**Tethered inspection ROV with tilting sonar and two-function gripper**

**Who and why**
- The buyer is an integrator that fits the vehicle to one customer's site: a harbour, dam or ship's hull.
- Divers are slow and at risk there. The customer wants to search by sonar, look closely, and recover small objects.

**Goals**
- Moves in every direction and holds any attitude, including nose straight up or down.
- Loses no direction of motion if one thruster stops.
- 2 knots ahead.
- Sonar, camera and lamps tilt together, from 20° down to 50° up.
- Gripper opens and closes, and turns endlessly. It takes objects to 100 mm, grips with 150 N at the tips and lifts 10 kg.

**Limits**
- 1,200 mm long with gripper, 750 wide, 750 high.
- 80 kg in air.
- Depth 500 m, in sea or fresh water, trimmed on site with hand tools.
- Lifting point and tether anchorage: 1,400 N each. Gripper: 200 N from the side.

**Must fit**
- Sonar: 100 mm round body, 2 kg. Camera: 32 mm. Two lamps: 32 mm.
- Tether: 400 V DC, 4.2 kW, with data; its strain relief has a shackle with a 10 mm pin.
- Lifting shackle: 12 mm.

**Service**
- Instruments are exchanged without opening a dry space.
- The electronics and the gripper can be leak-tested on deck.

**Business**
- 12 vehicles a year.
- Price to the integrator: €60,000, without sonar and surface unit. Tooling for the type: at most €5,000.
- The maker has a general machine, sheet-metal and welding shop with an electronics bench. Regional suppliers offer casting, moulding, printing, forging, routing, heat treatment and coating.

**Design reasoning**

**What 500 m and a 10 kg lift ask**

Sea pressure is 1,025 × 9.81 × 500 = 5.03 MPa. A body of 0.65 × 0.58 m with a drag coefficient of 1 resists 2 knots with about 205 N. A 10 kg object held 622 mm ahead of the middle pulls the nose down with 61 Nm. To hold any attitude, the centres of mass and buoyancy must almost coincide, so the thrusters, not ballast, keep the vehicle upright.

**Six axes with one thruster dead**

Four horizontal thrusters and two vertical ones abreast are the cheap layout, but they cannot pitch. Six well-placed thrusters cover six axes, yet one failure takes an axis away. I use eight. Four lie level near the bottom, 28° off the keel line. Four stand at 45° in the upper corners and blow through tunnels in the foam. Any seven still span all six axes.

For each I aim at 110 N from 0.92 Nm at 3,600 rpm, an estimate still to be tested. The lower four then give 4 × 110 × cos 28° = 388 N ahead, and the upper four 311 N of heave. In pitch, the upper four's vertical pull gives 4 × 78 N × 0.18 m = 56 Nm. Their horizontal pull, set against the lower four 363 mm below, adds about 87 Nm. That covers the 61 Nm if thrust astern is near thrust ahead.

**Floats and cage**

The floats total 45.7 litres. In closed-cell PVC foam of 360 kg/m³ they weigh 16.5 kg and lift 45.7 × (1.025 − 0.36) = 30 kg. A castable syntactic of 500 kg/m³ would need 58 litres and weigh 29 kg, which takes the vehicle to about 85 kg, and it wants moulds. PVC board crushes at 9 MPa and can be routed and painted with no mould.

The cage is 316 tube, 22.2 × 1.6 mm, bent into two hoops and welded to posts and rails. A sheet-plastic frame would be lighter to handle, but round posts let the integrator clamp things at any height, and the hoops are the bumper. The tubes are welded tight: each metre displaces 0.39 litres instead of 0.10, and the wall sees 5.03 × 22.2 / 3.2 = 35 MPa. A laser-cut plate yoke arches over the housing and ends in the lifting eye.

Eight hinged doors in the slabs' flanks close pockets for 32 steel weights, 1.7 kg in all. With them the vehicle floats slightly in the sea; without them it is neutral in fresh water.

**Eight shafts without a running seal**

A lip seal at 3,600 rpm and 5 MPa would be a wearing part in eight places. Oil-filled motors need eight compensators. I put a brushless motor in a dry aluminium can and drive through a magnetic coupling. The motor gives 1.0 Nm rated, the driver limits at 1.2 and the magnets slip at 1.6. The stainless cup between the magnets has a 1.25 mm wall, so its stress is 5.03 × 11 / 1.25 = 44 MPa. The propeller runs wet on phenolic bushes on the cup, so its thrust never reaches the motor's bearings. Eddy currents will warm the cup; that must be measured.

I need 48 propellers of each hand a year. Two injection moulds would use up the tooling money, so they are sintered from nylon powder, then bored and reamed in one holding. Ducts are turned acetal, cans turned 6061.

**An arm that turns endlessly under pressure**

The gripper lies low between the foredeck floats, in two aluminium clamps at 42 mm centres. A side load of 200 N at the jaw pivot puts 1.1 kN on the fore clamp and 0.9 kN on the other.

At 60° a second a shaft seal is reasonable: its 25 mm land moves at 13 mm/s. The sea pushes the neck in with 5.03 × 491 mm² = 2.5 kN, so it runs in two preloaded angular contact bearings. The 200 N load bends the 20 mm spindle to 44 MPa at the fore bearing. The wrist gearmotor gives 4.5 Nm. A 10 kg object 30 mm off the axis takes 2.9, which leaves 1.6 for seal friction. Because the wrist turns the whole jaw drive, a slip ring feeds the jaw motor.

A hydraulic jaw would need a pump and oil for one small cylinder. I use a gearmotor and a Tr8 × 1.5 screw, which locks itself. The rod is rated at 1,800 N, but the sea pushes it back with 395 N. The remaining 1,405 N gives about 230 N at each tip with the jaws shut, before friction. Head and jaws are machined from 6061; links are laser-cut bronze.

**One view, one warm cap, many cables**

Sonar, camera and lamps share one stainless bar, so they tilt together. The lamps and the camera are set 9° below the sonar's line: at 13° the camera would reach only 60 − 13 = 47° up, 3° short. Acetal clamps and hose bands hold them. In air the sonar loads the bar with up to 2 × 9.81 × 0.07 = 1.4 Nm; a bought worm actuator gives 15 Nm and holds without power.

The electronics sit in a 6061 tube, 158.75 mm outside, with a 7.94 mm wall. At its 145 mm seal bores the hoop stress is about 61 MPa. The 20 mm rear cap sees about 82 MPa as a solid plate and some 150 between its ports. Two converters turn 400 V into 48 V. Their 200 W go through a block into the wetted front cap: at 0.2 K/W, 40 K above the sea.

Most thruster cables follow posts, rails and hoop. The bar's cables keep slack loops and are tied under the housing, so no free length reaches a propeller.

**Building and opening it**

The cage comes first. The housing is wired on its rear cap, closed, tested under vacuum and strapped in. Slabs, floats, gripper, thrusters and bars follow, then plugs, from the middle of the rear cap outward. A thruster is held by one plug and two bands; for a lower one, the cross bar beside it may have to come off first.

**Against the brief**

- Size: met, within 1,200 × 750 × 750. 1,069 mm long over jaws and tether eye, 672 wide over the band screws, 658 high over the beacon guard.
- Mass: met on paper. I started from 65 kg; the sum with cables is 72.3 kg of 80, to be weighed.
- Trim in both waters, by hex key: to be tested. The 0.2 kg of lift in the sea leaves out the foam's shrinkage at depth, which must be worked in: 0.5% cancels it. In fresh water no lift is spare even without the weights, so a heavier instrument needs more foam.
- All directions and one thruster lost: met by geometry. Any attitude: to be tested; the centres lie an estimated 10 mm apart, which asks 7 Nm.
- 2 knots: to be tested, tether drag included. 
- Tilt: met by the sonar, 25° down to 60° up, and by the lamps and the camera, 25 + 9 = 34° down to 60 − 9 = 51° up. Beyond the bar's range the sonar meets the gripper clamp or the housing, and only limit switches prevent it; a hard stop must be added.
- Gripper: opening met, about 120 mm. Endless turning is met by the layout, but the seal's friction at depth is to be tested. 150 N at the tips and the 10 kg lift are to be tested. No slip clutch guards the wrist gearhead, only a current limit. It needs one: 200 N on an open tip twists it with 200 × 0.06 = 12 Nm, against a peak of 6.5. 
- 500 m: the highest stress, 150 MPa in the rear cap, is within 6061-T6's 240 but leaves out the notches at its threads. Those are to be calculated; a pressure test remains. The foam crushes at 1.8 times the working pressure.
- 1,400 N at both eyes and 200 N at the gripper: to be proof-loaded. Pulled sideways, the tether eye would yield: 1,400 × 19 / 78 = 341 MPa against 205. Its plate must be thicker.
- Instruments and shackles: met; the clamps seat 100 and 32 mm, the tether eye's hole is 11 mm, the lifting eye's top 14 mm wide.
- Supply: at 400 V, 4.2 kW is 10.5 A, enough for rated thrust. Missed at the drivers' limits: 12.5 A is 5.0 kW. A limit on total power isn't in the model yet and has to be set.
- Instrument exchange: met for like plugs, but the rear cap has no spare port. A blown fuse means opening the housing on the bench.
- Leak test on deck: met, with a port in the housing and one in the arm.
- Price and tooling: not costed, and due before release. Routed foam, sintered propellers, eight like thrusters and bought drives serve them.

design.py (build123d, millimetres) builds the pieces and their assembly, and ends with product, the parts list, where each made piece names the folder of its shop programs. Its other words: bodies: what moves as one, the first standing still; joins: how the copies of a body hold; joints: a tree, each at 0 in the pose drawn; stops: copies that meet at the end of a range; loops: pins that close a linkage; couples: gears, screws, belts and cables; cables: drawn only; order: each copy with the way it comes from, and how far; show: about six seconds of the product at work; yearly: how many are made in a year; spec: the ratings, loads, sizes and flows of such a product; drives: what moves each axis; tools: tool points with their payload; balances: it walks, flies, swims or balances; unit: two parts of one bought reducer or screw. Part 1 of 6:

FILE: design.py
"""Eight-thruster inspection ROV with a tilting sonar and a two-function gripper. The nose points to -Y."""
from functools import cache
from math import atan2, cos, degrees, hypot, radians, sin, sqrt, tan
from typing import NamedTuple

from build123d import *


SIDES = (-1, 1)
CORNERS = [(-1, -1), (1, -1), (-1, 1), (1, 1)]
PITCH = {2.5: 0.45, 3: 0.5, 4: 0.7, 5: 0.8, 6: 1, 8: 1.25}
CLEAR = {2.5: 2.9, 3: 3.4, 4: 4.5, 5: 5.5, 6: 6.6, 8: 9}
LEAD = 0.5  # lead-in chamfer
PORT_D, PORT_PITCH = 11.11, 1.27  # 7/16-20 UNF connector port
SOCKET_D, SOCKET_HEX, SOCKET_COLLAR, SOCKET_NOSE_D, SOCKET_NOSE_L, SOCKET_THREAD = 18, 6, 12, 12, 12, 12.7
PLUG_SHOULDER, PLUG_L, LOCK_AT, LOCK_END, LOCK_PITCH, CONTACT_L = 44, 68, 6.5, 54, 1, 8
SMALL_SHELL, LARGE_SHELL = (PORT_D, PORT_PITCH, SOCKET_D, 15, SOCKET_NOSE_D), (16, 1.5, 26, 22, 18)  # port, its pitch, outside, sleeve's thread, nose
# Ways, contact diameter and shell: no plug enters the socket of another service
CONNECTORS = {"thruster": (4, 2, SMALL_SHELL), "lamp": (3, 1.6, SMALL_SHELL), "actuator": (10, 1, SMALL_SHELL), "signal": (7, 1, SMALL_SHELL), "power": (4, 3, LARGE_SHELL)}
INLET_PINS = (11, 9, 6, 9)  # lengths of earth, plus, pilot and minus: earth makes first, the pilot breaks first
GRIP_FLUTES, GRIP_FLUTE_D, GRIP_FLUTE_DEPTH, GRIP_AT = 12, 4, 0.9, 18  # on the power plug's sleeve
BOARD_T = 1.6
WAVE_SUNK = 0.15
BUTTON_D, BUTTON_T, BUTTON_THREAD = 15, 8, 9.5  # zinc anode of each thruster and of the arm

# Cage
TUBE_D, TUBE_WALL = 22.225, 1.6  # welded tight and dry inside, so the cage's lift is the same at every depth; 35 MPa at 500 m
TUBE_R = TUBE_D / 2
HOOP_X, NOSE_Y, SWEEP, HOOP_BEND = 315, 398, 13, 85
LOW_Z, TOP_Z, RAIL_Z = 70, 477, 373
POST_Y, APEX_Y = 236, -35
COPE_TRIM, BRACE_TRIM = 4, 12
SHOULDER_Y = NOSE_Y - HOOP_X * tan(radians(SWEEP))
BEND_X, BEND_Y = HOOP_X - HOOP_BEND, SHOULDER_Y - HOOP_BEND * tan(radians(45 - SWEEP / 2))
INSIDE_X = HOOP_X - TUBE_R
PLATE_T = 4.76
TAB_X, TAB_Y, TAB_W = 286, 247, 22
UPPER_TAB_Y = 115  # in the solid foam between the tunnels
STRINGER_X, STRINGER_W, STRINGER_BOLTS = 101, 28, (-345, 345)
YOKE_Y, YOKE_T, YOKE_DEPTH, YOKE_GAP = -45, 6.35, 30, 5
EYE_Z, EYE_HALF, EYE_LEG = 642, 52, 20
TETHER_EYE_DROP, TETHER_EYE_D, TETHER_HOLE_D = 30, 26, 11  # takes the shackle of the tether's strain relief

# Flotation
SKID_T, SKID_W, KEEL_RISE, KEEL_SCREW_Z = 5, 30, 48, 32
SLAB_OFF = 12.5  # from a hoop's middle to its slab
DECK_Z, BELLY_Z, KEEL_W, RUNNER_X, RUNNER_R = LOW_Z - SLAB_OFF, 15, 60, 268, 7.94
ROOF_Z, CROWN_Z = TOP_Z + SLAB_OFF, 584
SLAB_OUT, CROWN_R, EDGE_R = 1, 12, 5
SLAB_X = HOOP_X + SLAB_OUT
SLAB_NOSE = NOSE_Y - HOOP_BEND * (1 / cos(radians(SWEEP)) - 1) + SLAB_OUT
TUNNEL_L, TUNNEL_W, TUNNEL_R = 212, 132, 58  # level section of the slanted tunnels
VAULT_X, VAULT_Y, VAULT_Z, VAULT_R, VAULT_NOSE = 122, 322, 546, 15, (76, 356)
YOKE_SLOT_W, YOKE_SLOT_X, YOKE_SLOT_Z, EYE_SLOT_X = 22, 296, 526, 84
DECK_POCKET_X, DECK_POCKET_Y, DECK_POCKET_DEPTH, POCKET_R = (90, 254), ((-112, -25), (10, 100)), 24, 12
DECK_WINDOW = (0, 185, 110, 130)  # x, y, width, length
FLOAT_Z, FLOAT_X, FLOAT_AFT_Y, FLOAT_INSET, FLOAT_EDGE = 104, (52, 288), -125, 15, 8
WELL_D, WELL_SLOT, WELL_LIP, WELL_EDGE = 96, 32, 12, 4  # open aft; it passes over the 92 head of the pedestal's blade
FLOAT_NOTCH = (268, -272)  # clears the tab and the post
FLOAT_BOLTS = [(168, -329), (116, -224)]
DIMPLE_AT, DIMPLE_D, DIMPLE_DEPTH = (101, -316), 10, 1
FLANK_HOLE_Y, FLANK_HOLE_Z, FLANK_HOLE_D, FLANK_HOLE_DEPTH = (-251, 0, 251), 28, 4, 6
COVER_Y, COVER_D, COVER_T, COVER_BOSS_D, COVER_BOSS, COVER_PCD, COVER_WELL_D = -322, 101, 2, 60, 7, 76, 44
VENT_AT, VENT_D = (-85, -272), 48
BEACON_Y, BEACON_D, BEACON_H, BEACON_FLANGE_D, BEACON_SUNK = 185, 44, 38, 54, 20
RING_D, RING_T, RING_PCD, GUARD_D, GUARD_X, GUARD_H = 104, 2.66, 80, 6.35, 42, 68
BEACON_SEAT_D = BEACON_FLANGE_D + 0.5
EYE_PLATE, EYE_PLATE_T = (184, 64), 0.91
SPACER_D, SPACER_SHANK_D, SPACER_SUNK = 19, 16, 26
SPACER_H = SLAB_OFF - PLATE_T / 2
INSERTS = {"Small insert": (4, 8, 12), "Large insert": (6, 12, 18), "Block insert": (6, 16, 24)}  # thread, outside, length

# Trim weight doors
DOOR_T, DOOR_L, DOOR_R, LATCH_AT = 4.76, 192, 5, 13
DOORS = {"Upper door": (42, 534, 48), "Lower door": (20, 32, 41)}  # inner end, middle height, height
SIGHT_D, SIGHT_AT, SIGHT_STEP, SIGHTS = 9, 62, 31, 4
FINGER_GROOVE_D = 13  # runs up the flank to the free end of each upper door
WEIGHT_D, WEIGHT_BORE, WEIGHT_L = 22.225, 23, {"Short weight": 8, "Long weight": 50}
HINGE_H, HINGE_LEAF, HINGE_T, HINGE_HOLE_X, HINGE_HOLE_Y, KNUCKLE_D, KNUCKLES = 40, 20, 1.6, 12, 14, 7, 5
HINGE_AT = DOOR_L + 2

# Thruster, measured along its axis from the tail
CAN_D, BOSS_D, BOSS_L, TAIL_END, CAN_START, TAPER_AT, NECK_AT, CAN_END, HUB_D = 53.975, 27, 22, 55, 58, 200, 222, 234, 40
CAN_R = CAN_D / 2
CAN_BORE, TAIL_SPIGOT, TAIL_SCREW_R, TAIL_SEAT, PORT_AT, PORT_SEAT = 40, 65.5, 23.5, 41, 72, 25
BUTTON_AT, BUTTON_SEAT = 40, 19  # the anode lies flush in the tail cap, whose screws bond it to the can
GROOVE_DEPTH, GROOVE_W, TAIL_SEAL_AT = 1.5, 2.7, 62  # for 2 mm cord
BULKHEAD_AT, BULKHEAD_END, PAD_T, DRIVER_D, DRIVER_SCREW_R, LEAD_HOLE_R = 103, 112, 0.5, 38, 15, 13.5
# At 1.0 Nm the air gap carries 13 kPa; the winding loses about 90 W through the wetted can and runs 50 K over the sea
STATOR_D, STATOR_BORE, STATOR_AT, STATOR_END, END_TURNS, AIR_GAP = 38, 24, 114, 214, 4, 0.5
SHAFT_D, JOURNAL_D, FRONT_BEARING_AT, FRONT_BEARING_END, SHAFT_END, SHAFT_FLAT = 9.525, 8, 215, 222, 265, 3.2
CUP_SPIGOT_END, CUP_FLANGE_END, CUP_D, CUP_BORE, CUP_END, CUP_SCREW_R = 242, 237, 22, 19.5, 273, 16.2
SUPPLY_HOLE_D, SUPPLY_PITCH, PHASE_X, PHASE_PITCH, HALL_X = 1.8, 4, -12, 3, -15.3  # the wire links between the two boards
BOARD_GAP, SUPPLY_PLUG, PHASE_PLUG, HALL_PLUG = 6, (8.8, 0), (-7.8, 0), (-10, -10)  # on the plug board
SUPPLY_BIGHT = (-3, -12.5, 48)  # the socket's lead loops through the hollow tail
NOTCH_R, NOTCH_ANGLE, NOTCH_W, LEAD_BIGHT = 16.6, 145, 5.5, 68  # the stator's leads are laid in from the rim, plugs and all
CUP_SEAL_AT, CUP_SEAL_D, CUP_RAMP, CUP_FLOOR = 238.5, 17, (0.5, 1.5), 270  # squeezes a 1.5 mm cord by 17 %
SHAFT_WAY_D, BULKHEAD_BORE, TAIL_BEARING_AT = 9, 11, 107
FRONT_SEAT_D, SEAT_MOUTH_D, SEAT_DRILL_D, SHIM = 22.01, 23, 21.5, (15, 21, 1)  # 608 seat, 22 H7; a shim on its floor bears on the outer ring alone
PRELOAD_ROOM = 1  # both outer rings slide; a wave washer behind the 688 holds the 608 against its shim
TAIL_HOLLOWS, VENT_WELL = [(8, 18), (30, 45)], (20, 4)  # diameter, floor
VENT_SEAL_D, VENT_SEAL_AT, VENT_FLANGE_D = 9.8, 5.15, 14  # squeezes a 1.5 mm cord by 23 %
HUB_AT, HUB_END = 239, 285
MAGNET_D, MAGNET_AT, MAGNET_END = 34, 244, 269
# The hub runs on bushes at both ends of its magnet, 45 apart; they can wear 0.7 on the diameter before the magnet meets the cup
HUB_BUSH_BORE, LAND_D, LAND_END, FLUTE_D = 24, 23.85, 243, 3
BUSH_D, BUSH_L, BUSH_FLANGE, WATER_GROOVE, END_PLAY, STUB_D, THRUST_WASHER_T = 12, 6.3, (20, 1.5), (1.6, 0.6), 0.4, 7.88, 2
BLADES, PROP_D, PROP_PITCH, BLADE_AT = 7, 108, 65, 254  # in its duct at 3600 rpm: 0.92 Nm and about 110 N
BLADE_ROWS = [(17, 13, 3.6), (27, 18, 3.2), (41, 27, 2.6), (55, 26, 2)]  # radius, chord, thickness
DUCT_D, DUCT_BORE, DUCT_AT, DUCT_END = 122, 110, 215, 275
STRUT_D, STRUT_AT, STRUT_ROOT, SPOKES = 6.35, 228, 19.3, (60, 180, 300)
# Each strut is screwed down on its collar with 3 kN, which holds 3.5 Nm; a push of 100 N on the duct gives 1.2 Nm
STUD_D, STUD_L, STUD_RELIEF, STRUT_COLLAR_D, STRUT_COLLAR_L, STRUT_FLATS = 5, 8.5, (3.9, 1.3), 9.525, 4, 8
FOOT_X, FOOT_Y, LOWER_Z, LOWER_TOE, MOUNT_AT, PORT_ROLL = 206, 208, 190, 28, 140, 45
UPPER_TOE, UPPER_RISE, UPPER_SETBACK, UPPER_SINK = 40, 45, 24, 6
SADDLE_L, SADDLE_W, SADDLE_TOP, SADDLE_BASE, BLADE_EDGE, BLADE_T = 88, 24, 25, 36, 31, 7.94
BAND_AT, BAND_W, BAND_T, BAND_SLOT, BAND_SLOT_W = (106, 174), 10, 0.8, 40, 8
BAND_LINER_T, BAND_LINER_W, BAND_LINER_GAP = 1, 12, 32  # keeps the steel band off the can; the gap is in degrees to each side of the saddle
BAND_R = CAN_R + 0.8 * BAND_LINER_T
FOOT_D, FOOT_T, FOOT_BOLT, STEM_W = 56, 6.35, 18, 48

# Electronics housing, measured forward from the tube's after end
HULL_Z, HULL_AFT_Y, HULL_L, HULL_D, HULL_WALL = 447, 110, 432, 158.75, 7.94
HULL_R = HULL_D / 2
HULL_BORE, CAP_SPIGOT, CAP_FLANGE, DOME, CAP_HOLLOW_D, CAP_FLOOR = 145, 32, 8, 18, 120, 12
CAP_SEAL_D, CAP_CORD, CAP_GROOVE_W, CAP_SEALS = 139.3, 3.53, 4.8, (18, 26)
CAP_SCREW_AT, CAP_PAIRS, CAP_PAIR_SPREAD = 6.5, (30, 150, 270), 15
MOUTH_D, MOUTH_L, MOUTH_RAMP = 147, 10.5, 15  # the rings pass the screw holes untouched, and a 15 degree ramp then squeezes them
PRY_W, PRY_DEPTH, PRY_R, PRY_ANGLE = 16, 3.5, 2.5, 150  # two notches in each end of the tube take the blades that lever a cap off
SERRATED_T = 0.5
PORT_RINGS = [(52, 10, 29), (27, 5, 60)]  # radius, ports and degrees between them, from starboard over the top
INLET_DROP = 49  # the power inlet stands alone under the rings, with 20 of finger room round its sleeve
THRUSTER_PORTS = (1, 8, 3, 6, 2, 7, 0, 9)  # each converter feeds two lower and two upper thrusters
TILT_PORT, GRIPPER_PORT, SONAR_PORT, LAMP_PORTS, DATA_PORT, CAMERA_PORT, VACUUM_PORT, POWER_PORT = 4, 5, 10, (11, 13), 12, 14, 15, 16
RECESS_D, RECESS_DEPTH, RECESS_ANGLE, PLUG_NECK_D, PLUG_NECK_L = 12.45, 2.4, 12, 9.25, 3  # vacuum port and plug, SAE J1926 size -4
ANODE_AT, ANODE_D, ANODE_T, LUG_T, LUG_L, LUG_H = (29, -59), 25, 8, 0.8, 8, 7
STRAP_Y, STRAP_W, STRAP_T, STRAP_BEND, LINER_T, CRADLE_DEPTH = (-282, 60), 20, 1.21, 2, 1.5, 14
EAR_PAD_T, KEY_D, KEY_L, KEY_SUNK = 6.35, 5, 16, 3  # pads back the straps' ears; a spring pin in the aft cradle keys the tube
CLEAT, CLEAT_T, CLEAT_W, CLEAT_X, CLEAT_Y, CLEAT_SCREW_AT = 19.05, 3.175, 12, 64, -12, 13.5
STEADY_AT, STEADY_D, STEADY_BORE, STEADY_T = 314, 142, 112, 6  # carries the tray's fore end in the tube
TRAY_W, TRAY_SHORT, STANDOFF, UNDER_SHIFT = 139, 8, 6, 8
TRAY_AT, TRAY_END = CAP_SPIGOT + TRAY_SHORT, STEADY_AT - TRAY_SHORT
# The main converters' 200 W pass through this block, with paste on its faces, into the wetted front cap: 0.2 K/W, so 40 K over the sea
SINK_L, SINK_T, SINK_FOOT_W, SINK_FOOT, SINK_BOLT_X, SINK_NOTCH, SINK_WAY_D = 85, 25, 110, 28, 36, (26, 24, 6.5), 11
SENSOR_PORT_D, SENSOR_PORT_L, SENSOR_HEX, SENSOR_NOSE_D, SENSOR_NOSE_END = 12, 8, (14, 4), 8, 10  # M8 connector, IEC 61076-2-104
SENSOR_PLUG_D, SENSOR_PLUG_END, SENSOR_ARM_AT, SENSOR_ARM_L = 10, 23, 18, 16
TERMINAL_X, TERMINAL, TERMINAL_AFT = (20, 38), (12, 16, 10), 19  # a main converter's 400 V and 48 V plug-in terminals
TRAY_UNDER = CLEAT_Y + CLEAT_T
TRAY_TOP = TRAY_UNDER + PLATE_T
UNITS = {"Fuse board": (100, 70, 110), "Main converter": (117, 61, 367), "Control board": (100, 80, 194),
         "Multiplexer": (100, 80, 194), "Service converter": (61, 58, 272), "Supply fuse": (80, 32, 264)}  # width, length, middle
UNIT_INSET, BRICK_H, TRAY_WAY, PROBE, PROBE_SCREW_X = 5, 13.5, (61, 215), (20, 7, 3), 6.5
EARTH_AT, CAP_EARTH_AT, SINK_EARTH_X = (-58, 100), (-22, -34), 47
FUSE_X, FUSE_Z, FEED_Z, PEG_D, PEG_AT = (-31.5, -10.5, 10.5, 31.5), -23, 27, 3, (8, 3.2)  # the fuse board's sockets, and their pegs
FEED_D, FEED_POLES = 5.5, ((-1, FEED_Z + 1, 0), (1, FEED_Z - 6.2, 6))  # a core of 6 mm2 in silicone for each 48 V pole: its side, its pad, and its lift over the other
CONTROL_X, CONTROL_Z, LINK_X, SENSOR_X, BUS_X, LEAK_Z = (-32, -16, 0, 16, 32), 33, -30, 28, 43, 20  # the control board's sockets

# Cross bars, lamps, camera, sonar
BAR_Y, BAR_Z, BAR_PLATE_T, BAR_PLATE_Y, BAR_PLATE_Z, POST_BAND_Z = 269, 297, 3.04, (226, 283), (268, 345), (284, 334)
POST_SLOT_Y, POST_BAND_W = 248, 9
TRUNNION_D, TRUNNION_COLLAR, TRUNNION_SUNK, BAR_BUSH_D, BAR_BUSH_FLANGE, BAR_PLAY = 13, 3, 18, 17, 2, 0.5
PLATE_X = INSIDE_X - BAR_PLATE_T
BAR_X = PLATE_X - BAR_BUSH_FLANGE - TRUNNION_COLLAR - BAR_PLAY
TRUNNION_L = BAR_BUSH_FLANGE + BAR_PLATE_T + 2 * BAR_PLAY
ACTUATOR_D, ACTUATOR_W, ACTUATOR_BOLT, ACTUATOR_HUB_D, ACTUATOR_PIN = 50, 36, 19, 30, 42
SEAT_Y, CLAMP_BASE, CLAMP_SCREW_X, CLAMP_EAR, TONGUE_Y, TONGUE_END, TONGUE_BAND, SLIT = 17, 20, 26, (32, 8), 11, 50, 41, 2
CLAMPS = {"Lamp clamp": (16, 15.5, 22), "Camera clamp": (16, 20, 24), "Sonar clamp": (50, 20, 36)}  # seat radius, collar radius, width
LAMP_X, LAMP_DIP, LAMP_D, LAMP_HEAD, LAMP_FRONT, LAMP_BACK, LAMP_WINDOW_D, LAMP_HOOD = 155, 9, 72, 16, 56, 48, 52, 13
LED_RINGS, LAMP_SCREW_ANGLE = ((9.5, 6), (19, 12)), 120  # radius and places; two places of the inner ring hold screws
CAMERA_X, CAMERA_DIP, CAMERA_FRONT, CAMERA_BACK = 22, 9, 112, 30
SONAR_X, SONAR_DIP, SONAR_HEAD, SONAR_FRONT, SONAR_BACK = -70, 0, 34, 126, 72
SONAR_BAND, FORE_TONGUE, SONAR_SCREW_AT = 19, 26, 29  # the second band lies ahead of the bar, by the sonar's centre of mass
KERF_END = SONAR_BAND - BAND_W / 2 - 0.5
SONAR_PIN_L, SONAR_PIN_END = 32, SEAT_Y - 0.1  # keys the collar to the bar; the sonar shuts it in

# Gripper, measured forward along its axis from the vehicle's middle
ARM_Z, WRIST_ROLL = 120, 25
ARM_D, ARM_WALL, ARM_AFT, ARM_FORE, ARM_BORE, ARM_SPIGOT, ARM_SCREW_R, ARM_CAP_T = 50.8, 6.35, -97, 372, 38.5, 10, 22.3, 18
NOSE_D, NOSE_END, NOSE_SEAT, NOSE_RINGS = 56.8, 408, 390, (381, 391)
NECK_D, NECK_START, FLANGE_D, FLANGE_AT, HEAD_AT, HEAD_FLANGE = 38, 409, 56, 455, 466, 12
HEAD_SCREW_SPREAD, HEAD_BLANK_D, PIVOT_BORE, PIN_BORE, JAW_PLAY, CORNER_R = 18, 36, 6.2, 5.2, 0.05, 3.3
NOSE_BORE, WRIST_BEARING_W, ROD_GUIDE_AT, GLAND_BORE, HEAD_BORE, SLEEVE_NOSE_BORE, DOG_D, FLAT_SHORT = 28, 7, 419, 10.2, 15, 16.5, 4, 3
SPINDLE_D, SPINDLE_TAIL_D, SPINDLE_AT, WRIST_BEARINGS, WRIST_SEAL_D = 20, 17, 342, (362, 390), 25
WRIST_NUT_D, WRIST_NUT_L, WRIST_NUT_FACE, WRIST_NUT_SLOT = 32, 6, 23.5, (4, 2)  # M20 x 1; it preloads the pair of bearings
WRIST_NUT_AT = WRIST_BEARINGS[0] - WRIST_NUT_L
PLAIN_BUSH_D, GUIDE_BUSH_L, JAW_BUSH_L = 12, 20, 7
HEAD_ANODE_D, HEAD_ANODE_L, ARM_BUTTON_R = 10, 20, 17.5
SPINDLE_SHOULDER = WRIST_BEARINGS[1] + WRIST_BEARING_W
RAMP_D, RAMP_ANGLE, WEAR_GLAND = 22.4, 20, (22.4, 2)  # the wear sleeve's lead-in for the lip (ISO 6194), and the room of its own O-ring
TEST_PORT_R, TEST_WAY_D, TEST_SEAL = 14, 2.5, (5.7, 9, 1)  # the shut arm is tried under vacuum
BACKING_T, BACKING_BORE, BACKING_RELIEF = 4.5, 25.2, (27, 0.4)  # holds the wrist seal against the sea
ROD_D, ROD_HEAD_AT, ROD_HEAD_END, ROD_KEY_AT, ROD_TIP_D, NUT_D, NUT_L = 10, 295, 335, 323, 8, 12, 16
ROD_SEAL_D, ROD_SEAL_L, GLAND_D, GLAND_T, GLAND_SCREW_R = 16, 5, 30, 4, 11.5
CARRIER_D, CARRIER_AT, CARRIER_FLANGE, WAIST_D, THRUST_D, THRUST_L = 36, 257, 15, 20, 19, 12
SLEEVE_L, SLEEVE_NOSE, SLEEVE_BORE, SLEEVE_SPIGOT, DOG_AT, DOG_SLOT = 152, 30, 32.5, 10, 5, (3.1, 7)
MOTOR_D, MOTOR_L, MOTOR_SHAFT_D, MOTOR_SHAFT_L, MOTOR_SCREW_R, MOTOR_PILOT = 32, 100, 6, 14, 13, 1.5
# The thrust bearing centres the jaw sleeve on the carrier; two spring pins take the wrist's 6.5 Nm with 230 N each, four screws the jaws' 2400 N
THRUST_PILOT, DRIVE_PIN_D, DRIVE_PIN_L, DRIVE_PIN_R = 4, 4, 14, 14
COUPLING_D, COUPLING_AT, COUPLING_L, COUPLING_SEAT, COUPLING_SCREW_AT, FLAT = 15.875, -28, 19.5, 12.5, 6, 2.5
COUPLING_BORE, COUPLING_SLOT, TANG_AT, TANG_T, STEM_D, LOCK_NUT_D, LOCK_NUT_L = 6.1, 4.2, -15, 4, 8, 16, 8
SCREW_LEAD, SCREW_TIP, SLIP_RING_L, SLIP_FLANGE, SLIP_COLLAR = 1.5, 311, 24, 5, 6  # Tr8 x 1.5
SCREW_COLLAR_D, SCREW_COLLAR_L = 10, 3  # bears on the thrust bearing
SLIP_BORE, SLIP_ROTOR_D, SLIP_D, STEM_BEARING = 10, 14, 19.5, (8, 19, 6)  # a 698 carries the jaw drive's tail
SLIP_EAR_R, SLIP_EAR_W = 14, 8
WRIST_SLEEVE_D, SLEEVE_FLAT, SLEEVE_SPRING_ROOM = 37.8, 17.8, 1.5  # centred by the tube, with a flat for the cable
WRIST_SLEEVE_END = ARM_AFT + ARM_SPIGOT + SLEEVE_SPRING_ROOM + SLEEVE_L
PIVOT_AT, CROSS_AT, CROSSHEAD_D, CROSSHEAD_AT = 552, 514, 14.287, 495
ROD_OUT, ROD_IN, OVERTRAVEL = 3.88, 20, 1.5  # the tips meet at one end of the stroke and stand about 120 apart at the other
JAW_T, CHEEK_IN, CHEEK_OUT, CHEEK_W, PIVOT_D, PIN_D, EAR_PIN_D = 15, 7.7, 14.7, 26, 10, 8, 11
EAR, EAR_R, JAW_HUB_R, JAW_LAP_R = (33, -5), 9, 13, 15.5
JAW_OUTLINE = [(4, -10), (33, -11), (40, -4), (33, 26, 12), (40, 55, 60), (30, 88, 60), (10, 110, 0.8), (21, 80, 50), (21, 50, 60), (7, 22, 20), (3, 8)]
JAW_HOLES = [(24, 19), (26, 42), (28, 64)]
LINK_T, LINK_W, LINK_LAYERS = 2.66, 13, (15, 17.8)
LINK_L = hypot(EAR[0], PIVOT_AT + EAR[1] - CROSS_AT)
CORD_D, CORD_AT, CORD_TURNS = 6, 30, 11
BLOCK_Y, BLOCK_W, BLOCK_T, BLOCK_BOLT_X, BLOCK_CROWN, BLOCK_GAP, BLOCK_SEAT = (-360, -318), 96, 22, 38, 40, 0.5, 6
BLOCK_FOOT_X, BLOCK_FOOT, ARM_SEAT_D, BLOCK_PINCH = 14, 24, 50, 0.04
ARM_SHOULDER = -BLOCK_Y[1] - BLOCK_T / 2 - 0.3

# Cables
BLUE_D, BLACK_D, POST_CABLE, RAIL_CABLE = 8, 7, 19.5, 15.3
POST_TIES = {-1: (200, 259, 349, 357), 1: (155, 261, 352, 412)}
RAIL_TIES, HOOP_TIES, WHIP_TIE = (-96, -40, -25, 47, 94, 137), (-171, 73, 140), 96
BAR_TIES, BRACE_TIE, SNUG_TIE = (-195, 4, 70), 140, 7.5
WHIP_PLUG_AT, WHIP_PLUG_D, LOCKING_SLEEVE_L = (-288, -22), 28, 42
# The whip is tied up the after starboard post, behind the thruster's cable, and along the after bar; the tilt bar's cables are tied under the housing.
# No free length of them reaches a propeller.
WHIP_POST, WHIP_BEHIND, WHIP_TIES, AFT_BAR_TIES, LOOM_TIES = (-1, 1), 7.6, POST_TIES[1][:2], (-235, -160, -85), (-60, 16, 92)
BUNDLE_AT, BUNDLE_PITCH = (150, 196, 404), 8.2  # one tie gathers the four thruster cables of each side


# Modelling helpers

def place(origin, z=(0, 0, 1), x=None):
    return Location(Plane(origin, x_dir=x, z_dir=z))


def polar(r, angle):
    return r * cos(radians(angle)), r * sin(radians(angle))


def radial(r, z, angle):
    """On a round about Z, facing out."""
    return place((*polar(r, angle), z), (*polar(1, angle), 0), (0, 0, 1))


def up(x, y, z):
    return Pos(x, y, z)


def down(x, y, z):
    return place((x, y, z), (0, 0, -1), (1, 0, 0))


def eased(points, closed):
    """Lines and arcs through (point, radius) corners; a negative radius is a chamfer."""
    runs = []
    for i, (p, r) in enumerate(points):
        if not r:
            runs.append([p])
            continue
        a, b = ((points[k % len(points)][0] - p).normalized() for k in (i - 1, i + 1))
        turn = radians(a.get_angle(b)) / 2
        middle = [p + (a + b).normalized() * (r / sin(turn) - r)] if r > 0 else []
        reach = r / tan(turn) if r > 0 else -r
        runs.append([p + a * reach, *middle, p + b * reach])
    edges = []
    for run, after in zip(runs, runs[1:] + [runs[0] if closed else None]):
        if len(run) > 1:
            edges.append(Edge.make_three_point_arc(*run) if len(run) == 3 else Edge.make_line(*run))
        if after and (after[0] - run[-1]).length > 1e-6:
            edges.append(Edge.make_line(run[-1], after[0]))
    return edges


def outline(points):
    """A face through corners (x, y) or (x, y, radius), facing +Z."""
    if sum(a[0] * b[1] - b[0] * a[1] for a, b in zip(points, points[1:] + points[:1])) < 0:
        points = points[::-1]
    return Face(Wire(eased([(Vector(p[0], p[1]), p[2] if len(p) > 2 else 0) for p in points], True)))


def both_sides(points):
    """The right half of an outline, and its mirror image."""
    return points + [(-p[0], *p[1:]) for p in reversed(points) if p[0]]


def half(points):
    """The half section (radius, z) of a round piece."""
    return Plane.XZ * outline(points)


def groove(r, root, middle, width):
    return [(r, middle - width / 2), (root, middle - width / 2), (root, middle + width / 2), (r, middle + width / 2)]


def tube(outside, inside, z0, z1):
    return [(inside / 2, z0), (outside / 2, z0), (outside / 2, z1), (inside / 2, z1)]


class Bore(NamedTuple):
    """Like holes, each running down -Z of its place. Kinds: drill, flat (flat floor), ream, tap."""
    places: list
    d: float
    depth: float
    kind: str = "drill"
    through: bool = False
    sink: float = 0
    fine: float = 0

    @property
    def pitch(self):
        return self.fine or PITCH[self.d]

    @property
    def drill_d(self):
        if self.kind == "tap":
            return round(self.d - self.pitch + 0.001, 1)
        return round(self.d - (0.2 if self.d <= 13 else 0.5), 1) if self.kind == "ream" else self.d

    @property
    def drill_depth(self):
        return self.depth + (3 * self.pitch if self.kind == "tap" and not self.through else 0)


def clearance(places, thread, depth, sunk=False):
    return Bore(places, CLEAR[thread], depth, through=True, sink=round(2.24 * thread, 2) * sunk)


def bore(bores):
    """Cuts the holes in the part that is being built."""
    for b in bores:
        r, core = b.d / 2, b.drill_d / 2
        points = [(0, 0), *([(b.sink / 2, 0), (r, r - b.sink / 2)] if b.sink else [(r, 0)]), (r, -b.depth)]
        if b.drill_depth > b.depth:
            points += [(core, -b.depth), (core, -b.drill_depth)]
        points.append((0, -b.drill_depth - (0 if b.through or b.kind == "flat" else core / tan(radians(59)))))
        with Locations(*b.places):
            add(Solid.revolve(half(points), 360, Axis.Z), mode=Mode.SUBTRACT)


def turned(profile, holes=()):
    with BuildPart() as piece:
        revolve(half(profile), Axis.Z)
        bore(holes)
    return piece.part


def mill_flat(x, z0, z1, angle=0):
    """Takes away all that lies beyond x between two heights."""
    with Locations(Rot(0, 0, angle) * Pos(x, 0, z0)):
        Box(FLANGE_D, FLANGE_D, z1 - z0, align=(Align.MIN, Align.CENTER, Align.MIN), mode=Mode.SUBTRACT)


def rod(d, start, way, length):
    return Solid.make_cylinder(d / 2, length, Plane(start, z_dir=way))


def taut(circles, more):
    """The face inside a band drawn tight round circles (x, y, radius), listed anticlockwise."""
    ring = [(Vector(x, y), r + more) for x, y, r in circles]
    pairs = list(zip(ring, ring[1:] + ring[:1]))
    normals = [degrees(atan2((b - a).Y, (b - a).X) - atan2(sqrt((b - a).length ** 2 - (ra - rb) ** 2), ra - rb)) for (a, ra), (b, rb) in pairs]
    edges = []
    for i, ((a, ra), (b, rb)) in enumerate(pairs):
        wrap = (normals[i] - normals[i - 1]) % 360
        edges.append(Edge.make_three_point_arc(*(a + polar(ra, normals[i - 1] + wrap * k / 2) for k in range(3))))
        edges.append(Edge.make_line(a + polar(ra, normals[i]), b + polar(rb, normals[i])))
    return Face(Wire(edges))


# Standard parts; all screws are A4 stainless

def screw(d, length, head, key, top):
    with BuildPart() as piece:
        revolve(half([(0, -length), (d / 2, -length, -0.1 * d), *head, (0, top)]), Axis.Z)
        with BuildSketch(Plane.XY.offset(top)):
            RegularPolygon(key / 2, 6, major_radius=False)
        extrude(amount=-0.4 * d, mode=Mode.SUBTRACT)
    return piece.part


def make_cap_screw(d, length):
    head, key = {2.5: (4.5, 2), 3: (5.5, 2.5), 4: (7, 3), 5: (8.5, 4), 6: (10, 5), 8: (13, 6)}[d]
    return screw(d, length, [(d / 2, 0), (head / 2, 0), (head / 2, d, -0.08 * d)], key, d)


def make_button_screw(d, length):
    return screw(d, length, [(d / 2, 0), (0.95 * d, 0), (0.9 * d, 0.55 * d, 0.5 * d)], {3: 2, 4: 2.5}[d], 0.55 * d)


def make_sunk_screw(d, length):
    return screw(d, length, [(d / 2, -0.62 * d), (1.12 * d, 0)], {2.5: 1.5, 3: 2, 4: 2.5, 6: 4}[d], 0)


def make_set_screw(d, length):
    return screw(d, length, [(d / 2, 0)], d / 2, 0)


def make_dog_screw(d, length):
    dog = DOG_D / 2
    with BuildPart() as piece:
        add(make_set_screw(d, length - d / 2))
        revolve(half([(0, -length), (dog - 0.03, -length, -0.2), (dog - 0.03, d / 2 - length), (0, d / 2 - length)]), Axis.Z)
    return piece.part


def make_washer(inside, outside, thick):
    return turned(tube(outside, inside, 0, thick))


def make_wave_washer(inside, outside, thick, room):
    """Three waves, drawn a little into both faces that they press on; free, it is twice as high as its room."""
    rise = room + 2 * WAVE_SUNK - thick
    rims = [Edge.make_spline([Vector(*polar(d / 2, a), rise * (1 + cos(radians(3 * a))) / 2 - WAVE_SUNK) for a in range(0, 360, 15)], periodic=True)
            for d in (inside, outside)]
    with BuildPart() as washer:
        add(Solid.extrude(Face.make_surface_from_curves(*rims), (0, 0, thick)))
    return washer.part


def make_dowel(d, length):
    return turned([(0, 0), (d / 2, 0, -0.4), (d / 2, length, -0.4), (0, length)])


def make_button_anode():
    return turned([(0, 0), (BUTTON_D / 2, 0), (BUTTON_D / 2, BUTTON_T, -1), (0, BUTTON_T)], [clearance([up(0, 0, BUTTON_T)], 4, BUTTON_T, sunk=True)])


def make_lock_nut(d):
    flats, high, top = {5: (8, 4.7, 6.2), 6: (10, 5.2, 7)}[d]
    with BuildPart() as nut:
        with BuildSketch():
            RegularPolygon(flats / 2, 6, major_radius=False)
            Circle(d / 2, mode=Mode.SUBTRACT)
        extrude(amount=high)
        revolve(half([(d / 2, high), (0.47 * flats, high), (0.4 * flats, top), (d / 2, top)]), Axis.Z)
    return nut.part


def make_spring_pin(d, length):
    """As driven in, with its slit shut; free, it is 0.4 larger."""
    return turned([(0.3 * d, 0), (d / 2, 0, -0.3), (d / 2, length, -0.3), (0.3 * d, length)])


def make_o_ring(inside, cord):
    with BuildPart() as ring:
        Torus((inside + cord) / 2, cord / 2)
    return ring.part


def raceway(inside, outside, wide, play):
    """Where a bearing's rings part; the row of balls goes with the inner one."""
    r, ball = (inside + 0.32 * (outside - inside)) / 2 + play, 0.25 * wide
    return [(r, 0), (r, wide / 2 - ball), (r + ball, wide / 2, ball), (r, wide / 2 + ball), (r, wide)]


def make_inner_ring(inside, outside, wide):
    return turned([(inside / 2, 0, -0.3), *raceway(inside, outside, wide, 0), (inside / 2, wide, -0.3)])


def make_outer_ring(inside, outside, wide):
    return turned([(outside / 2, 0, -0.3), *raceway(inside, outside, wide, 0.02), (outside / 2, wide, -0.3)])


def make_insert(name):
    d, outside, long = INSERTS[name]
    return turned(tube(outside - 0.1, d, -long, 0))


def insert_holes(places, name, kind="flat"):
    return Bore(places, *INSERTS[name][1:], kind)


def clamp_band(circles, wide):
    """The band of a worm-drive clamp, as tightened."""
    with BuildPart() as band:
        extrude(taut(circles, BAND_T), wide / 2, dir=(0, 0, 1), both=True)
        extrude(taut(circles, 0), wide, dir=(0, 0, 1), both=True, mode=Mode.SUBTRACT)
    return band.part


def make_band_worm():
    """Stands on its band at z = 0; the screw runs along Y."""
    with BuildPart() as worm:
        Box(7, 14, 4, align=(Align.CENTER, Align.CENTER, Align.MIN))
        add(rod(8, (0, -8, 5), (0, 1, 0), 16))
        with BuildSketch(Plane.XZ.offset(8)):
            with Locations((0, 5)):
                RegularPolygon(3.9, 6)
        extrude(amount=5)
    return worm.part


def make_cable_tie(cables, d=BLUE_D, core=TUBE_R):
    """Round a tube and the cables (x, y) that lie along it, listed anticlockwise. The head stands over the first."""
    circles = [(0, 0, core), *[(*p, d / 2 + 0.2) for p in cables]]
    with BuildPart() as tie:
        extrude(taut(circles, 1.2), 2, dir=(0, 0, 1), both=True)
        with Locations(place(cables[0], x=cables[0]) * Pos(d / 2 + 3, 0)):
            Box(5, 6, 6)
        extrude(taut(circles, 0), 4, dir=(0, 0, 1), both=True, mode=Mode.SUBTRACT)
    return tie.part


def abreast(core, n):
    """So many black cables side by side on a tube, about +X."""
    r = core + BLACK_D / 2 + 0.1
    return [polar(r, (k - (n - 1) / 2) * degrees((BLACK_D + 0.2) / r)) for k in range(n)]


def keyed(d, flat):
    """A round with one flat toward +X."""
    with BuildSketch() as section:
        Circle(d / 2)
        with Locations((flat + d / 2, 0)):
            Rectangle(d, d, mode=Mode.SUBTRACT)
    return section.sketch


def mating_half(service):
    """The bulkhead's share of a connector. The live side has the keyed nose, with its contacts sunk in holes: that is the cable's plug
    at the power inlet, whose bulkhead has pins in a shroud."""
    ways, contact, (*_, collar, nose) = CONNECTORS[service]
    with BuildPart() as mate:
        if service == "power":
            revolve(half(tube(collar - 1.2, 0, SOCKET_COLLAR, SOCKET_COLLAR + SOCKET_NOSE_L)), Axis.Z)
            extrude(Pos(0, 0, SOCKET_COLLAR) * keyed(nose, nose / 2 - 1), SOCKET_NOSE_L, mode=Mode.SUBTRACT)
            for k, long in enumerate(INLET_PINS):
                add(rod(contact, (*polar(nose / 4, k * 360 / ways), SOCKET_COLLAR), (0, 0, 1), long))
        else:
            extrude(Pos(0, 0, SOCKET_COLLAR) * keyed(nose, nose / 2 - 1), SOCKET_NOSE_L)
            with BuildSketch(Plane.XY.offset(SOCKET_COLLAR + SOCKET_NOSE_L)):
                with PolarLocations(nose / 4, ways):
                    Circle(contact / 2)
            extrude(amount=-CONTACT_L, mode=Mode.SUBTRACT)
    return mate.part


def make_bulkhead_socket(service):
    port, _, outside, collar, _ = CONNECTORS[service][2]
    with BuildPart() as socket:
        revolve(half(tube(port, 0, -SOCKET_THREAD, 0)), Axis.Z)
        with BuildSketch():
            RegularPolygon(outside / 2, 6)
        extrude(amount=SOCKET_HEX)
        revolve(half(tube(collar, 0, SOCKET_HEX, SOCKET_COLLAR)), Axis.Z)
        add(mating_half(service))
    return socket.part


def make_cable_plug(service):
    *_, collar, nose = CONNECTORS[service][2]
    with BuildPart() as plug:
        revolve(half([(0, SOCKET_COLLAR), (collar / 2 - 0.6, SOCKET_COLLAR), (collar / 2 - 0.6, PLUG_SHOULDER), (nose / 2 - 0.5, PLUG_SHOULDER),
                      (nose / 2 - 0.5, PLUG_L), (0, PLUG_L)]), Axis.Z)
        add(mating_half(service), mode=Mode.SUBTRACT)
    return plug.part


def make_plug_sleeve(shell):
    """Screws onto the socket's collar and draws the plug's shoulder home."""
    *_, outside, collar, nose = shell
    return turned([(collar / 2, LOCK_AT), (outside / 2, LOCK_AT), (outside / 2 - 0.4, PLUG_SHOULDER + 1), (nose / 2 + 0.6, LOCK_END), (nose / 2 - 0.3, LOCK_END),
                   (nose / 2 - 0.3, PLUG_SHOULDER), (collar / 2, PLUG_SHOULDER)])


def make_power_sleeve():
    with BuildPart() as sleeve:
        add(make_plug_sleeve(LARGE_SHELL))
        with BuildSketch(Plane.XY.offset(GRIP_AT)):
            with PolarLocations((LARGE_SHELL[2] + GRIP_FLUTE_D) / 2 - GRIP_FLUTE_DEPTH, GRIP_FLUTES):
                Circle(GRIP_FLUTE_D / 2)
        extrude(amount=LOCK_END, mode=Mode.SUBTRACT)
    return sleeve.part


# Cage

def thruster_mount(sx, sy, upper):
    """Z runs from a thruster's tail to its duct, X toward the blade that carries it."""
    if upper:
        out = Vector(sx * sin(radians(UPPER_TOE)), sy * cos(radians(UPPER_TOE)))
        level, rise = polar(1, UPPER_RISE)
        way, blade = Vector(0, 0, rise) - out * level, Vector(0, 0, level) + out * rise
        middle = Vector(sx * BEND_X, sy * BEND_Y, TOP_Z) - out * UPPER_SETBACK - way * UPPER_SINK
    else:
        way, blade = Vector(-sx * sy * sin(radians(LOWER_TOE)), cos(radians(LOWER_TOE))), Vector(0, 0, -1)
        middle = Vector(sx * FOOT_X, sy * FOOT_Y, LOWER_Z)
    return place(middle - way * MOUNT_AT, way, blade)


MOUNTS = [thruster_mount(sx, sy, upper) for upper in (False, True) for sx, sy in CORNERS]
HOOP_PATH = [(Vector(HOOP_X, 0), 0), (Vector(HOOP_X, SHOULDER_Y), HOOP_BEND), (Vector(0, NOSE_Y), HOOP_BEND),
             (Vector(-HOOP_X, SHOULDER_Y), HOOP_BEND), (Vector(-HOOP_X, 0), 0)]
BRACE_RUN = {-1: POST_Y + APEX_Y, 1: POST_Y - APEX_Y}


def tube_section():
    with BuildSketch() as section:
        Circle(TUBE_R)
        Circle(TUBE_R - TUBE_WALL, mode=Mode.SUBTRACT)
    return section.sketch


def make_hoop_half():
    with BuildPart() as hoop:
        sweep(place((HOOP_X, 0, 0), (0, 1, 0), (0, 0, 1)) * tube_section(), Wire(eased(HOOP_PATH, False)))
    return hoop.part


def coped(span, trim, copes):
    """A tube along X between two nodes, notched for the tubes (x, slope) that it meets."""
    with BuildPart() as member:
        extrude(Plane.YZ.offset(trim) * tube_section(), span - 2 * trim)
        for x, slope in copes:
            with Locations((x, 0, 0)):
                Cylinder(TUBE_R, 10 * TUBE_D, rotation=(0, 90 - slope, 0), mode=Mode.SUBTRACT)
    return member.part


def make_post():
    return coped(TOP_Z - LOW_Z, COPE_TRIM, [(0, 90), (TOP_Z - LOW_Z, 90)])


def make_side_rail():
    return coped(2 * POST_Y, COPE_TRIM, [(0, 90), (2 * POST_Y, 90)])


def brace_line(sy):
    return hypot(BRACE_RUN[sy], TOP_Z - RAIL_Z), degrees(atan2(TOP_Z - RAIL_Z, BRACE_RUN[sy]))


def make_brace(sy):
    span, slope = brace_line(sy)
    return coped(span, BRACE_TRIM, [(0, -slope), (0, 90 - slope), (span, -slope)])


def make_fore_brace():
    return make_brace(-1)


def make_aft_brace():
    return make_brace(1)


def make_slab_tab():
    reach = INSIDE_X - TAB_X
    with BuildPart() as tab:
        extrude(outline([(reach, -TAB_W / 2), (reach, TAB_W / 2), (-TAB_W / 2 + 1, TAB_W / 2, 8), (-TAB_W / 2 + 1, -TAB_W / 2, 8)]), PLATE_T)
        Hole(CLEAR[8] / 2)
    return tab.part


def make_stringer():
    """Carries the housing between the nose and the tail of the upper hoop"""
    ends = [(x, NOSE_Y - (STRINGER_X + x) * tan(radians(SWEEP)) - TUBE_R / cos(radians(SWEEP))) for x in (-STRINGER_W / 2, STRINGER_W / 2)]
    with BuildPart() as stringer:
        extrude(outline(ends + [(x, -y) for x, y in reversed(ends)]), PLATE_T)
        with Locations(*[(0, y) for y in STRINGER_BOLTS]):
            Hole(CLEAR[8] / 2)
        with Locations(*[(0, y) for y in STRAP_Y]):
            Hole(CLEAR[6] / 2)
    return stringer.part


def make_lifting_yoke():
    """Spans the upper hoop, arches over the housing and ends in the lifting eye. Y is the height."""
    under, arch = TOP_Z + PLATE_T / 2, HULL_R + YOKE_GAP
    with BuildPart() as yoke:
        with BuildSketch():
            add(outline(both_sides([
                (YOKE_SLOT_X - 40, under), (INSIDE_X - 12, TOP_Z - 6), (INSIDE_X, TOP_Z - 6), (INSIDE_X, TOP_Z), (HOOP_X, TOP_Z), (HOOP_X, TOP_Z + 10), (YOKE_SLOT_X - 4, TOP_Z + 10),
                (YOKE_SLOT_X - 50, under + YOKE_DEPTH, 30), (VAULT_X - 20, YOKE_SLOT_Z - 6, 20), (EYE_HALF, CROWN_Z), (0, EYE_Z, 17)])))
            add(outline(both_sides([(EYE_HALF - EYE_LEG + 10, CROWN_Z - 11, 4), (0, EYE_Z - EYE_LEG - 2, 7)])), mode=Mode.SUBTRACT)
            with Locations((0, HULL_Z)):
                Circle(arch, mode=Mode.SUBTRACT)
            with Locations(*[(s * HOOP_X, TOP_Z) for s in SIDES]):
                Circle(TUBE_R, mode=Mode.SUBTRACT)
        extrude(amount=YOKE_T)
    return yoke.part

def make_tether_eye():
    """Hangs under the tail of the upper hoop, whose centre is the origin."""
    neck, r = TUBE_R - 2, TETHER_EYE_D / 2
    with BuildPart() as eye:
        with BuildSketch():
            add(outline(both_sides([(r, -TETHER_EYE_DROP - r, r), (r, -TETHER_EYE_DROP + 6, r), (neck, -TUBE_R / 2)])))
            Circle(TUBE_R + 0.04, mode=Mode.SUBTRACT)
            with Locations((0, -TETHER_EYE_DROP)):
                Circle(TETHER_HOLE_D / 2, mode=Mode.SUBTRACT)
        extrude(amount=PLATE_T)
    return eye.part


def band_slots():
    with BuildSketch() as slots:
        with Locations(*[(BAND_SLOT + BAND_SLOT_W / 2, s) for s in BAND_AT]):
            Rectangle(BAND_SLOT_W, BAND_W + 2)
    return slots.sketch


def make_thruster_hanger():
    """Reaches from a corner of the upper hoop into the tunnel"""
    out, back = polar(HOOP_BEND + UPPER_SETBACK, 90 - UPPER_RISE)
    aft, fore, deep = MOUNT_AT - SADDLE_L / 2 - 2, MOUNT_AT + SADDLE_L / 2 + 2, BAND_SLOT + 16
    root = MOUNT_AT + UPPER_SINK - back
    with BuildPart() as hanger:
        with BuildSketch():
            add(outline([(BLADE_EDGE, aft, 2), (deep - 6, root - 3, 8), (out - 3, root - 3), (out, root), (out, root + 14),
                         (deep + 8, aft + 4, 10), (deep, fore, 5), (BLADE_EDGE, fore, 2)]))
            with Locations((out, root)):
                Circle(TUBE_R + 0.1, mode=Mode.SUBTRACT)
            add(band_slots(), mode=Mode.SUBTRACT)
        extrude(amount=BLADE_T)
    return hanger.part


SPACER = [(0, -SPACER_SUNK), (SPACER_SHANK_D / 2 - 0.1, -SPACER_SUNK, -LEAD), *groove(SPACER_SHANK_D / 2 - 0.1, 6.9, -SPACER_SUNK + 6, 4),
          (SPACER_SHANK_D / 2 - 0.1, 0), (SPACER_D / 2 - 0.25, 0), (SPACER_D / 2 - 0.25, SPACER_H, -LEAD), (0, SPACER_H)]
SPACER_HOLES = [Bore([up(0, 0, SPACER_H)], 8, 17, "tap")]


def make_slab_spacer():
    return turned(SPACER, SPACER_HOLES)


# Flotation

def plan(out):
    """The hoop's centre line, so much further out."""
    nose = NOSE_Y + out / cos(radians(SWEEP))
    x, r = HOOP_X + out, HOOP_BEND + out
    y = nose - x * tan(radians(SWEEP))
    return outline(both_sides([(0, -nose, r), (x, -y, r), (x, y, r), (0, nose, r)]))


def door_places(door):
    """On the slab's side: X from the door's free end to its hinge, Z outward."""
    return [place((sx * SLAB_X, sy * DOORS[door][0], DOORS[door][1]), (sx, 0, 0), (0, sy, 0)) for sx, sy in CORNERS]


SIGHT_X = [SIGHT_AT + k * SIGHT_STEP for k in range(SIGHTS)]
HINGE_INSERTS = [(HINGE_AT + HINGE_HOLE_X, s * HINGE_HOLE_Y) for s in SIDES]
LOWER_SPACERS = [up(sx * TAB_X, sy * TAB_Y, DECK_Z) for sx, sy in CORNERS]
UPPER_SPACERS = [down(sx * TAB_X, sy * UPPER_TAB_Y, ROOF_Z) for sx, sy in CORNERS] + [down(s * STRINGER_X, y, ROOF_Z) for s in SIDES for y in STRINGER_BOLTS]
FEET = [at * place((LOWER_Z - DECK_Z, 0, MOUNT_AT), (-1, 0, 0), (0, 1, 0)) for at in MOUNTS[:4]]
FOOT_BOLTS = [at * Pos(s * FOOT_BOLT, 0) for at in FEET for s in SIDES]
FLOAT_STUDS = [up(s * x, y, DECK_Z) for s in SIDES for x, y in FLOAT_BOLTS]
BLOCK_BOLTS = [up(s * BLOCK_FOOT_X, y, DECK_Z) for y in BLOCK_Y for s in SIDES]
KEEL_SCREWS = [place((0, s * SLAB_NOSE, KEEL_SCREW_Z), (0, s, 0)) for s in SIDES]
COVER_BOLTS = [Pos(*polar(COVER_PCD / 2, 90 * k)) for k in range(4)]
RING_BOLTS = [Pos(*polar(RING_PCD / 2, 45 + 90 * k)) for k in range(4)]
COVER_PLACE, BEACON_PLACE = Pos(0, COVER_Y, CROWN_Z), Pos(0, BEACON_Y, CROWN_Z)


def weight_places(door, weight):
    """The long weights lie low and aft, against the gripper and the sonar."""
    return [at * Pos(x, 0) for at, (sx, sy) in zip(door_places(door), CORNERS) for x in SIGHT_X
            if (weight == "Long weight") == (sy > 0 and door == "Lower door")]


def door_bores(door):
    return [*[Bore(weight_places(door, weight), WEIGHT_BORE, long) for weight, long in WEIGHT_L.items()],
            insert_holes([at * Pos(*p) for at in door_places(door) for p in HINGE_INSERTS], "Small insert", "drill"),
            insert_holes([at * Pos(LATCH_AT, 0) for at in door_places(door)], "Large insert", "drill")]


TOP_SLAB_HOLES = [*door_bores("Upper door"), Bore(UPPER_SPACERS, SPACER_SHANK_D, SPACER_SUNK + 1, "flat"),
                  insert_holes([COVER_PLACE * at for at in COVER_BOLTS], "Large insert"), insert_holes([BEACON_PLACE * at for at in RING_BOLTS], "Small insert")]
FINGER_GROOVES = Bore([down(sx * SLAB_X, sy * (DOORS["Upper door"][0] + LATCH_AT), ROOF_Z) for sx, sy in CORNERS], FINGER_GROOVE_D,
                      DOORS["Upper door"][1] - DOORS["Upper door"][2] / 2 + DOOR_R - ROOF_Z, "flat")
BOTTOM_SLAB_HOLES = [*door_bores("Lower door"), Bore(LOWER_SPACERS, SPACER_SHANK_D, SPACER_SUNK + 1, "flat"),
                     insert_holes(FOOT_BOLTS + FLOAT_STUDS, "Large insert"), insert_holes(BLOCK_BOLTS, "Block insert"),
                     insert_holes(KEEL_SCREWS, "Small insert", "drill"),
                     Bore([place((s * SLAB_X, y, FLANK_HOLE_Z), (s, 0, 0)) for s in SIDES for y in FLANK_HOLE_Y], FLANK_HOLE_D, FLANK_HOLE_DEPTH)]


def tunnel_plane(mount, z):
    """Level, where an upper thruster's axis passes that height; X is the way that the axis leans."""
    axis = Plane(mount)
    return Plane(axis.origin + axis.z_dir * ((z - axis.origin.Z) / axis.z_dir.Z), x_dir=(axis.z_dir.X, axis.z_dir.Y, 0), z_dir=(0, 0, 1))


def vault():
    with BuildSketch() as room:
        RectangleRounded(2 * VAULT_X, 2 * VAULT_Y, VAULT_R)
        with Locations((0, -VAULT_NOSE[1] / 2)):
            RectangleRounded(2 * VAULT_NOSE[0], VAULT_NOSE[1], VAULT_R)
    return room.sketch


def yoke_slot(reach):
    with BuildSketch() as slot:
        with Locations((0, YOKE_Y)):
            SlotOverall(2 * reach, YOKE_SLOT_W)
    return slot.sketch


def make_top_slab():
    with BuildPart() as slab:
        extrude(Pos(0, 0, ROOF_Z) * plan(SLAB_OUT), CROWN_Z - ROOF_Z)
        fillet(slab.edges().group_by(Axis.Z)[-1], CROWN_R)
        fillet(slab.edges().group_by(Axis.Z)[0], EDGE_R)
        with Locations((*VENT_AT, CROWN_Z)):
            Hole(VENT_D / 2)
        fillet(slab.edges(Select.LAST).group_by(Axis.Z)[-1], EDGE_R)
        for pocket, floor in ((vault(), VAULT_Z), (yoke_slot(YOKE_SLOT_X), YOKE_SLOT_Z), (yoke_slot(EYE_SLOT_X), CROWN_Z)):
            extrude(Pos(0, 0, ROOF_Z) * pocket, floor - ROOF_Z, mode=Mode.SUBTRACT)
        with Locations(COVER_PLACE):
            Hole(COVER_WELL_D / 2)
        with Locations(BEACON_PLACE):
            Hole(BEACON_SEAT_D / 2, BEACON_SUNK)
        for at in MOUNTS[4:]:
            with BuildSketch(tunnel_plane(at, ROOF_Z - 1)):
                RectangleRounded(TUNNEL_L, TUNNEL_W, TUNNEL_R)
            extrude(amount=2 * (CROWN_Z - ROOF_Z), dir=Plane(at).z_dir, mode=Mode.SUBTRACT)
            fillet(slab.edges(Select.LAST).group_by(Axis.Z)[-1], EDGE_R)
        bore([*TOP_SLAB_HOLES, FINGER_GROOVES])
    return slab.part


def make_bottom_slab():
    with BuildPart() as slab:
        extrude(Pos(0, 0, SKID_T) * plan(SLAB_OUT), DECK_Z - SKID_T)
        fillet(slab.edges().group_by(Axis.Z)[0], EDGE_R)
        for s in SIDES:
            relief = outline([(s * KEEL_W / 2, 0), (s * RUNNER_X, 0), (s * RUNNER_X, BELLY_Z, RUNNER_R), (s * KEEL_W / 2, BELLY_Z, RUNNER_R)])
            extrude(Plane.XZ * relief, 2 * NOSE_Y, both=True, mode=Mode.SUBTRACT)
        with BuildSketch(Plane.XY.offset(DECK_Z)):
            for y0, y1 in DECK_POCKET_Y:
                with Locations(*[(s * sum(DECK_POCKET_X) / 2, (y0 + y1) / 2) for s in SIDES]):
                    RectangleRounded(DECK_POCKET_X[1] - DECK_POCKET_X[0], y1 - y0, POCKET_R)
        extrude(amount=-DECK_POCKET_DEPTH, mode=Mode.SUBTRACT)
        with BuildSketch():
            with Locations(DECK_WINDOW[:2]):
                RectangleRounded(*DECK_WINDOW[2:], POCKET_R)
        extrude(amount=DECK_Z, mode=Mode.SUBTRACT)
        bore(BOTTOM_SLAB_HOLES)
    return slab.part


def float_holes(side):
    return [clearance([up(side * x, y, FLOAT_Z) for x, y in FLOAT_BOLTS], 6, FLOAT_Z - DECK_Z)]


def float_dimple(side):
    return [Bore([up(side * DIMPLE_AT[0], DIMPLE_AT[1], FLOAT_Z)], DIMPLE_D, DIMPLE_DEPTH, "flat")]


def float_plan():
    front = [-NOSE_Y + FLOAT_INSET / cos(radians(SWEEP)) + x * tan(radians(SWEEP)) for x in FLOAT_X]
    return outline([(FLOAT_X[0], front[0], 10), (FLOAT_X[1], front[1], 36), (FLOAT_X[1], FLOAT_NOTCH[1], 10),
                    (FLOAT_NOTCH[0], FLOAT_NOTCH[1] + 8, 10), (FLOAT_NOTCH[0], FLOAT_AFT_Y, 30), (FLOAT_X[0], FLOAT_AFT_Y, 10)])


def float_well():
    with BuildSketch() as well:
        with Locations((FOOT_X, -FOOT_Y)):
            Circle(WELL_D / 2)
            Rectangle(WELL_SLOT, FOOT_Y, align=(Align.CENTER, Align.MIN))
        fillet([v for v in well.vertices() if abs(v.X - FOOT_X) < WELL_SLOT], WELL_LIP)
    return well.sketch


def make_port_float():
    with BuildPart() as rim:
        extrude(Pos(0, 0, DECK_Z) * (plan(SLAB_OUT) - float_well()), FLOAT_Z - DECK_Z)
        fillet(rim.faces().sort_by(Axis.Z)[-1].inner_wires()[0].edges(), WELL_EDGE)
    with BuildPart() as block:
        extrude(Pos(0, 0, DECK_Z) * float_plan(), FLOAT_Z - DECK_Z)
        fillet(block.edges().group_by(Axis.Z)[-1], FLOAT_EDGE)
        add(rim.part, mode=Mode.INTERSECT)
        bore(float_holes(1) + float_dimple(1))
    return block.part


def make_starboard_float():
    with BuildPart() as block:
        mirror(make_port_float(), Plane.YZ)
    return block.part
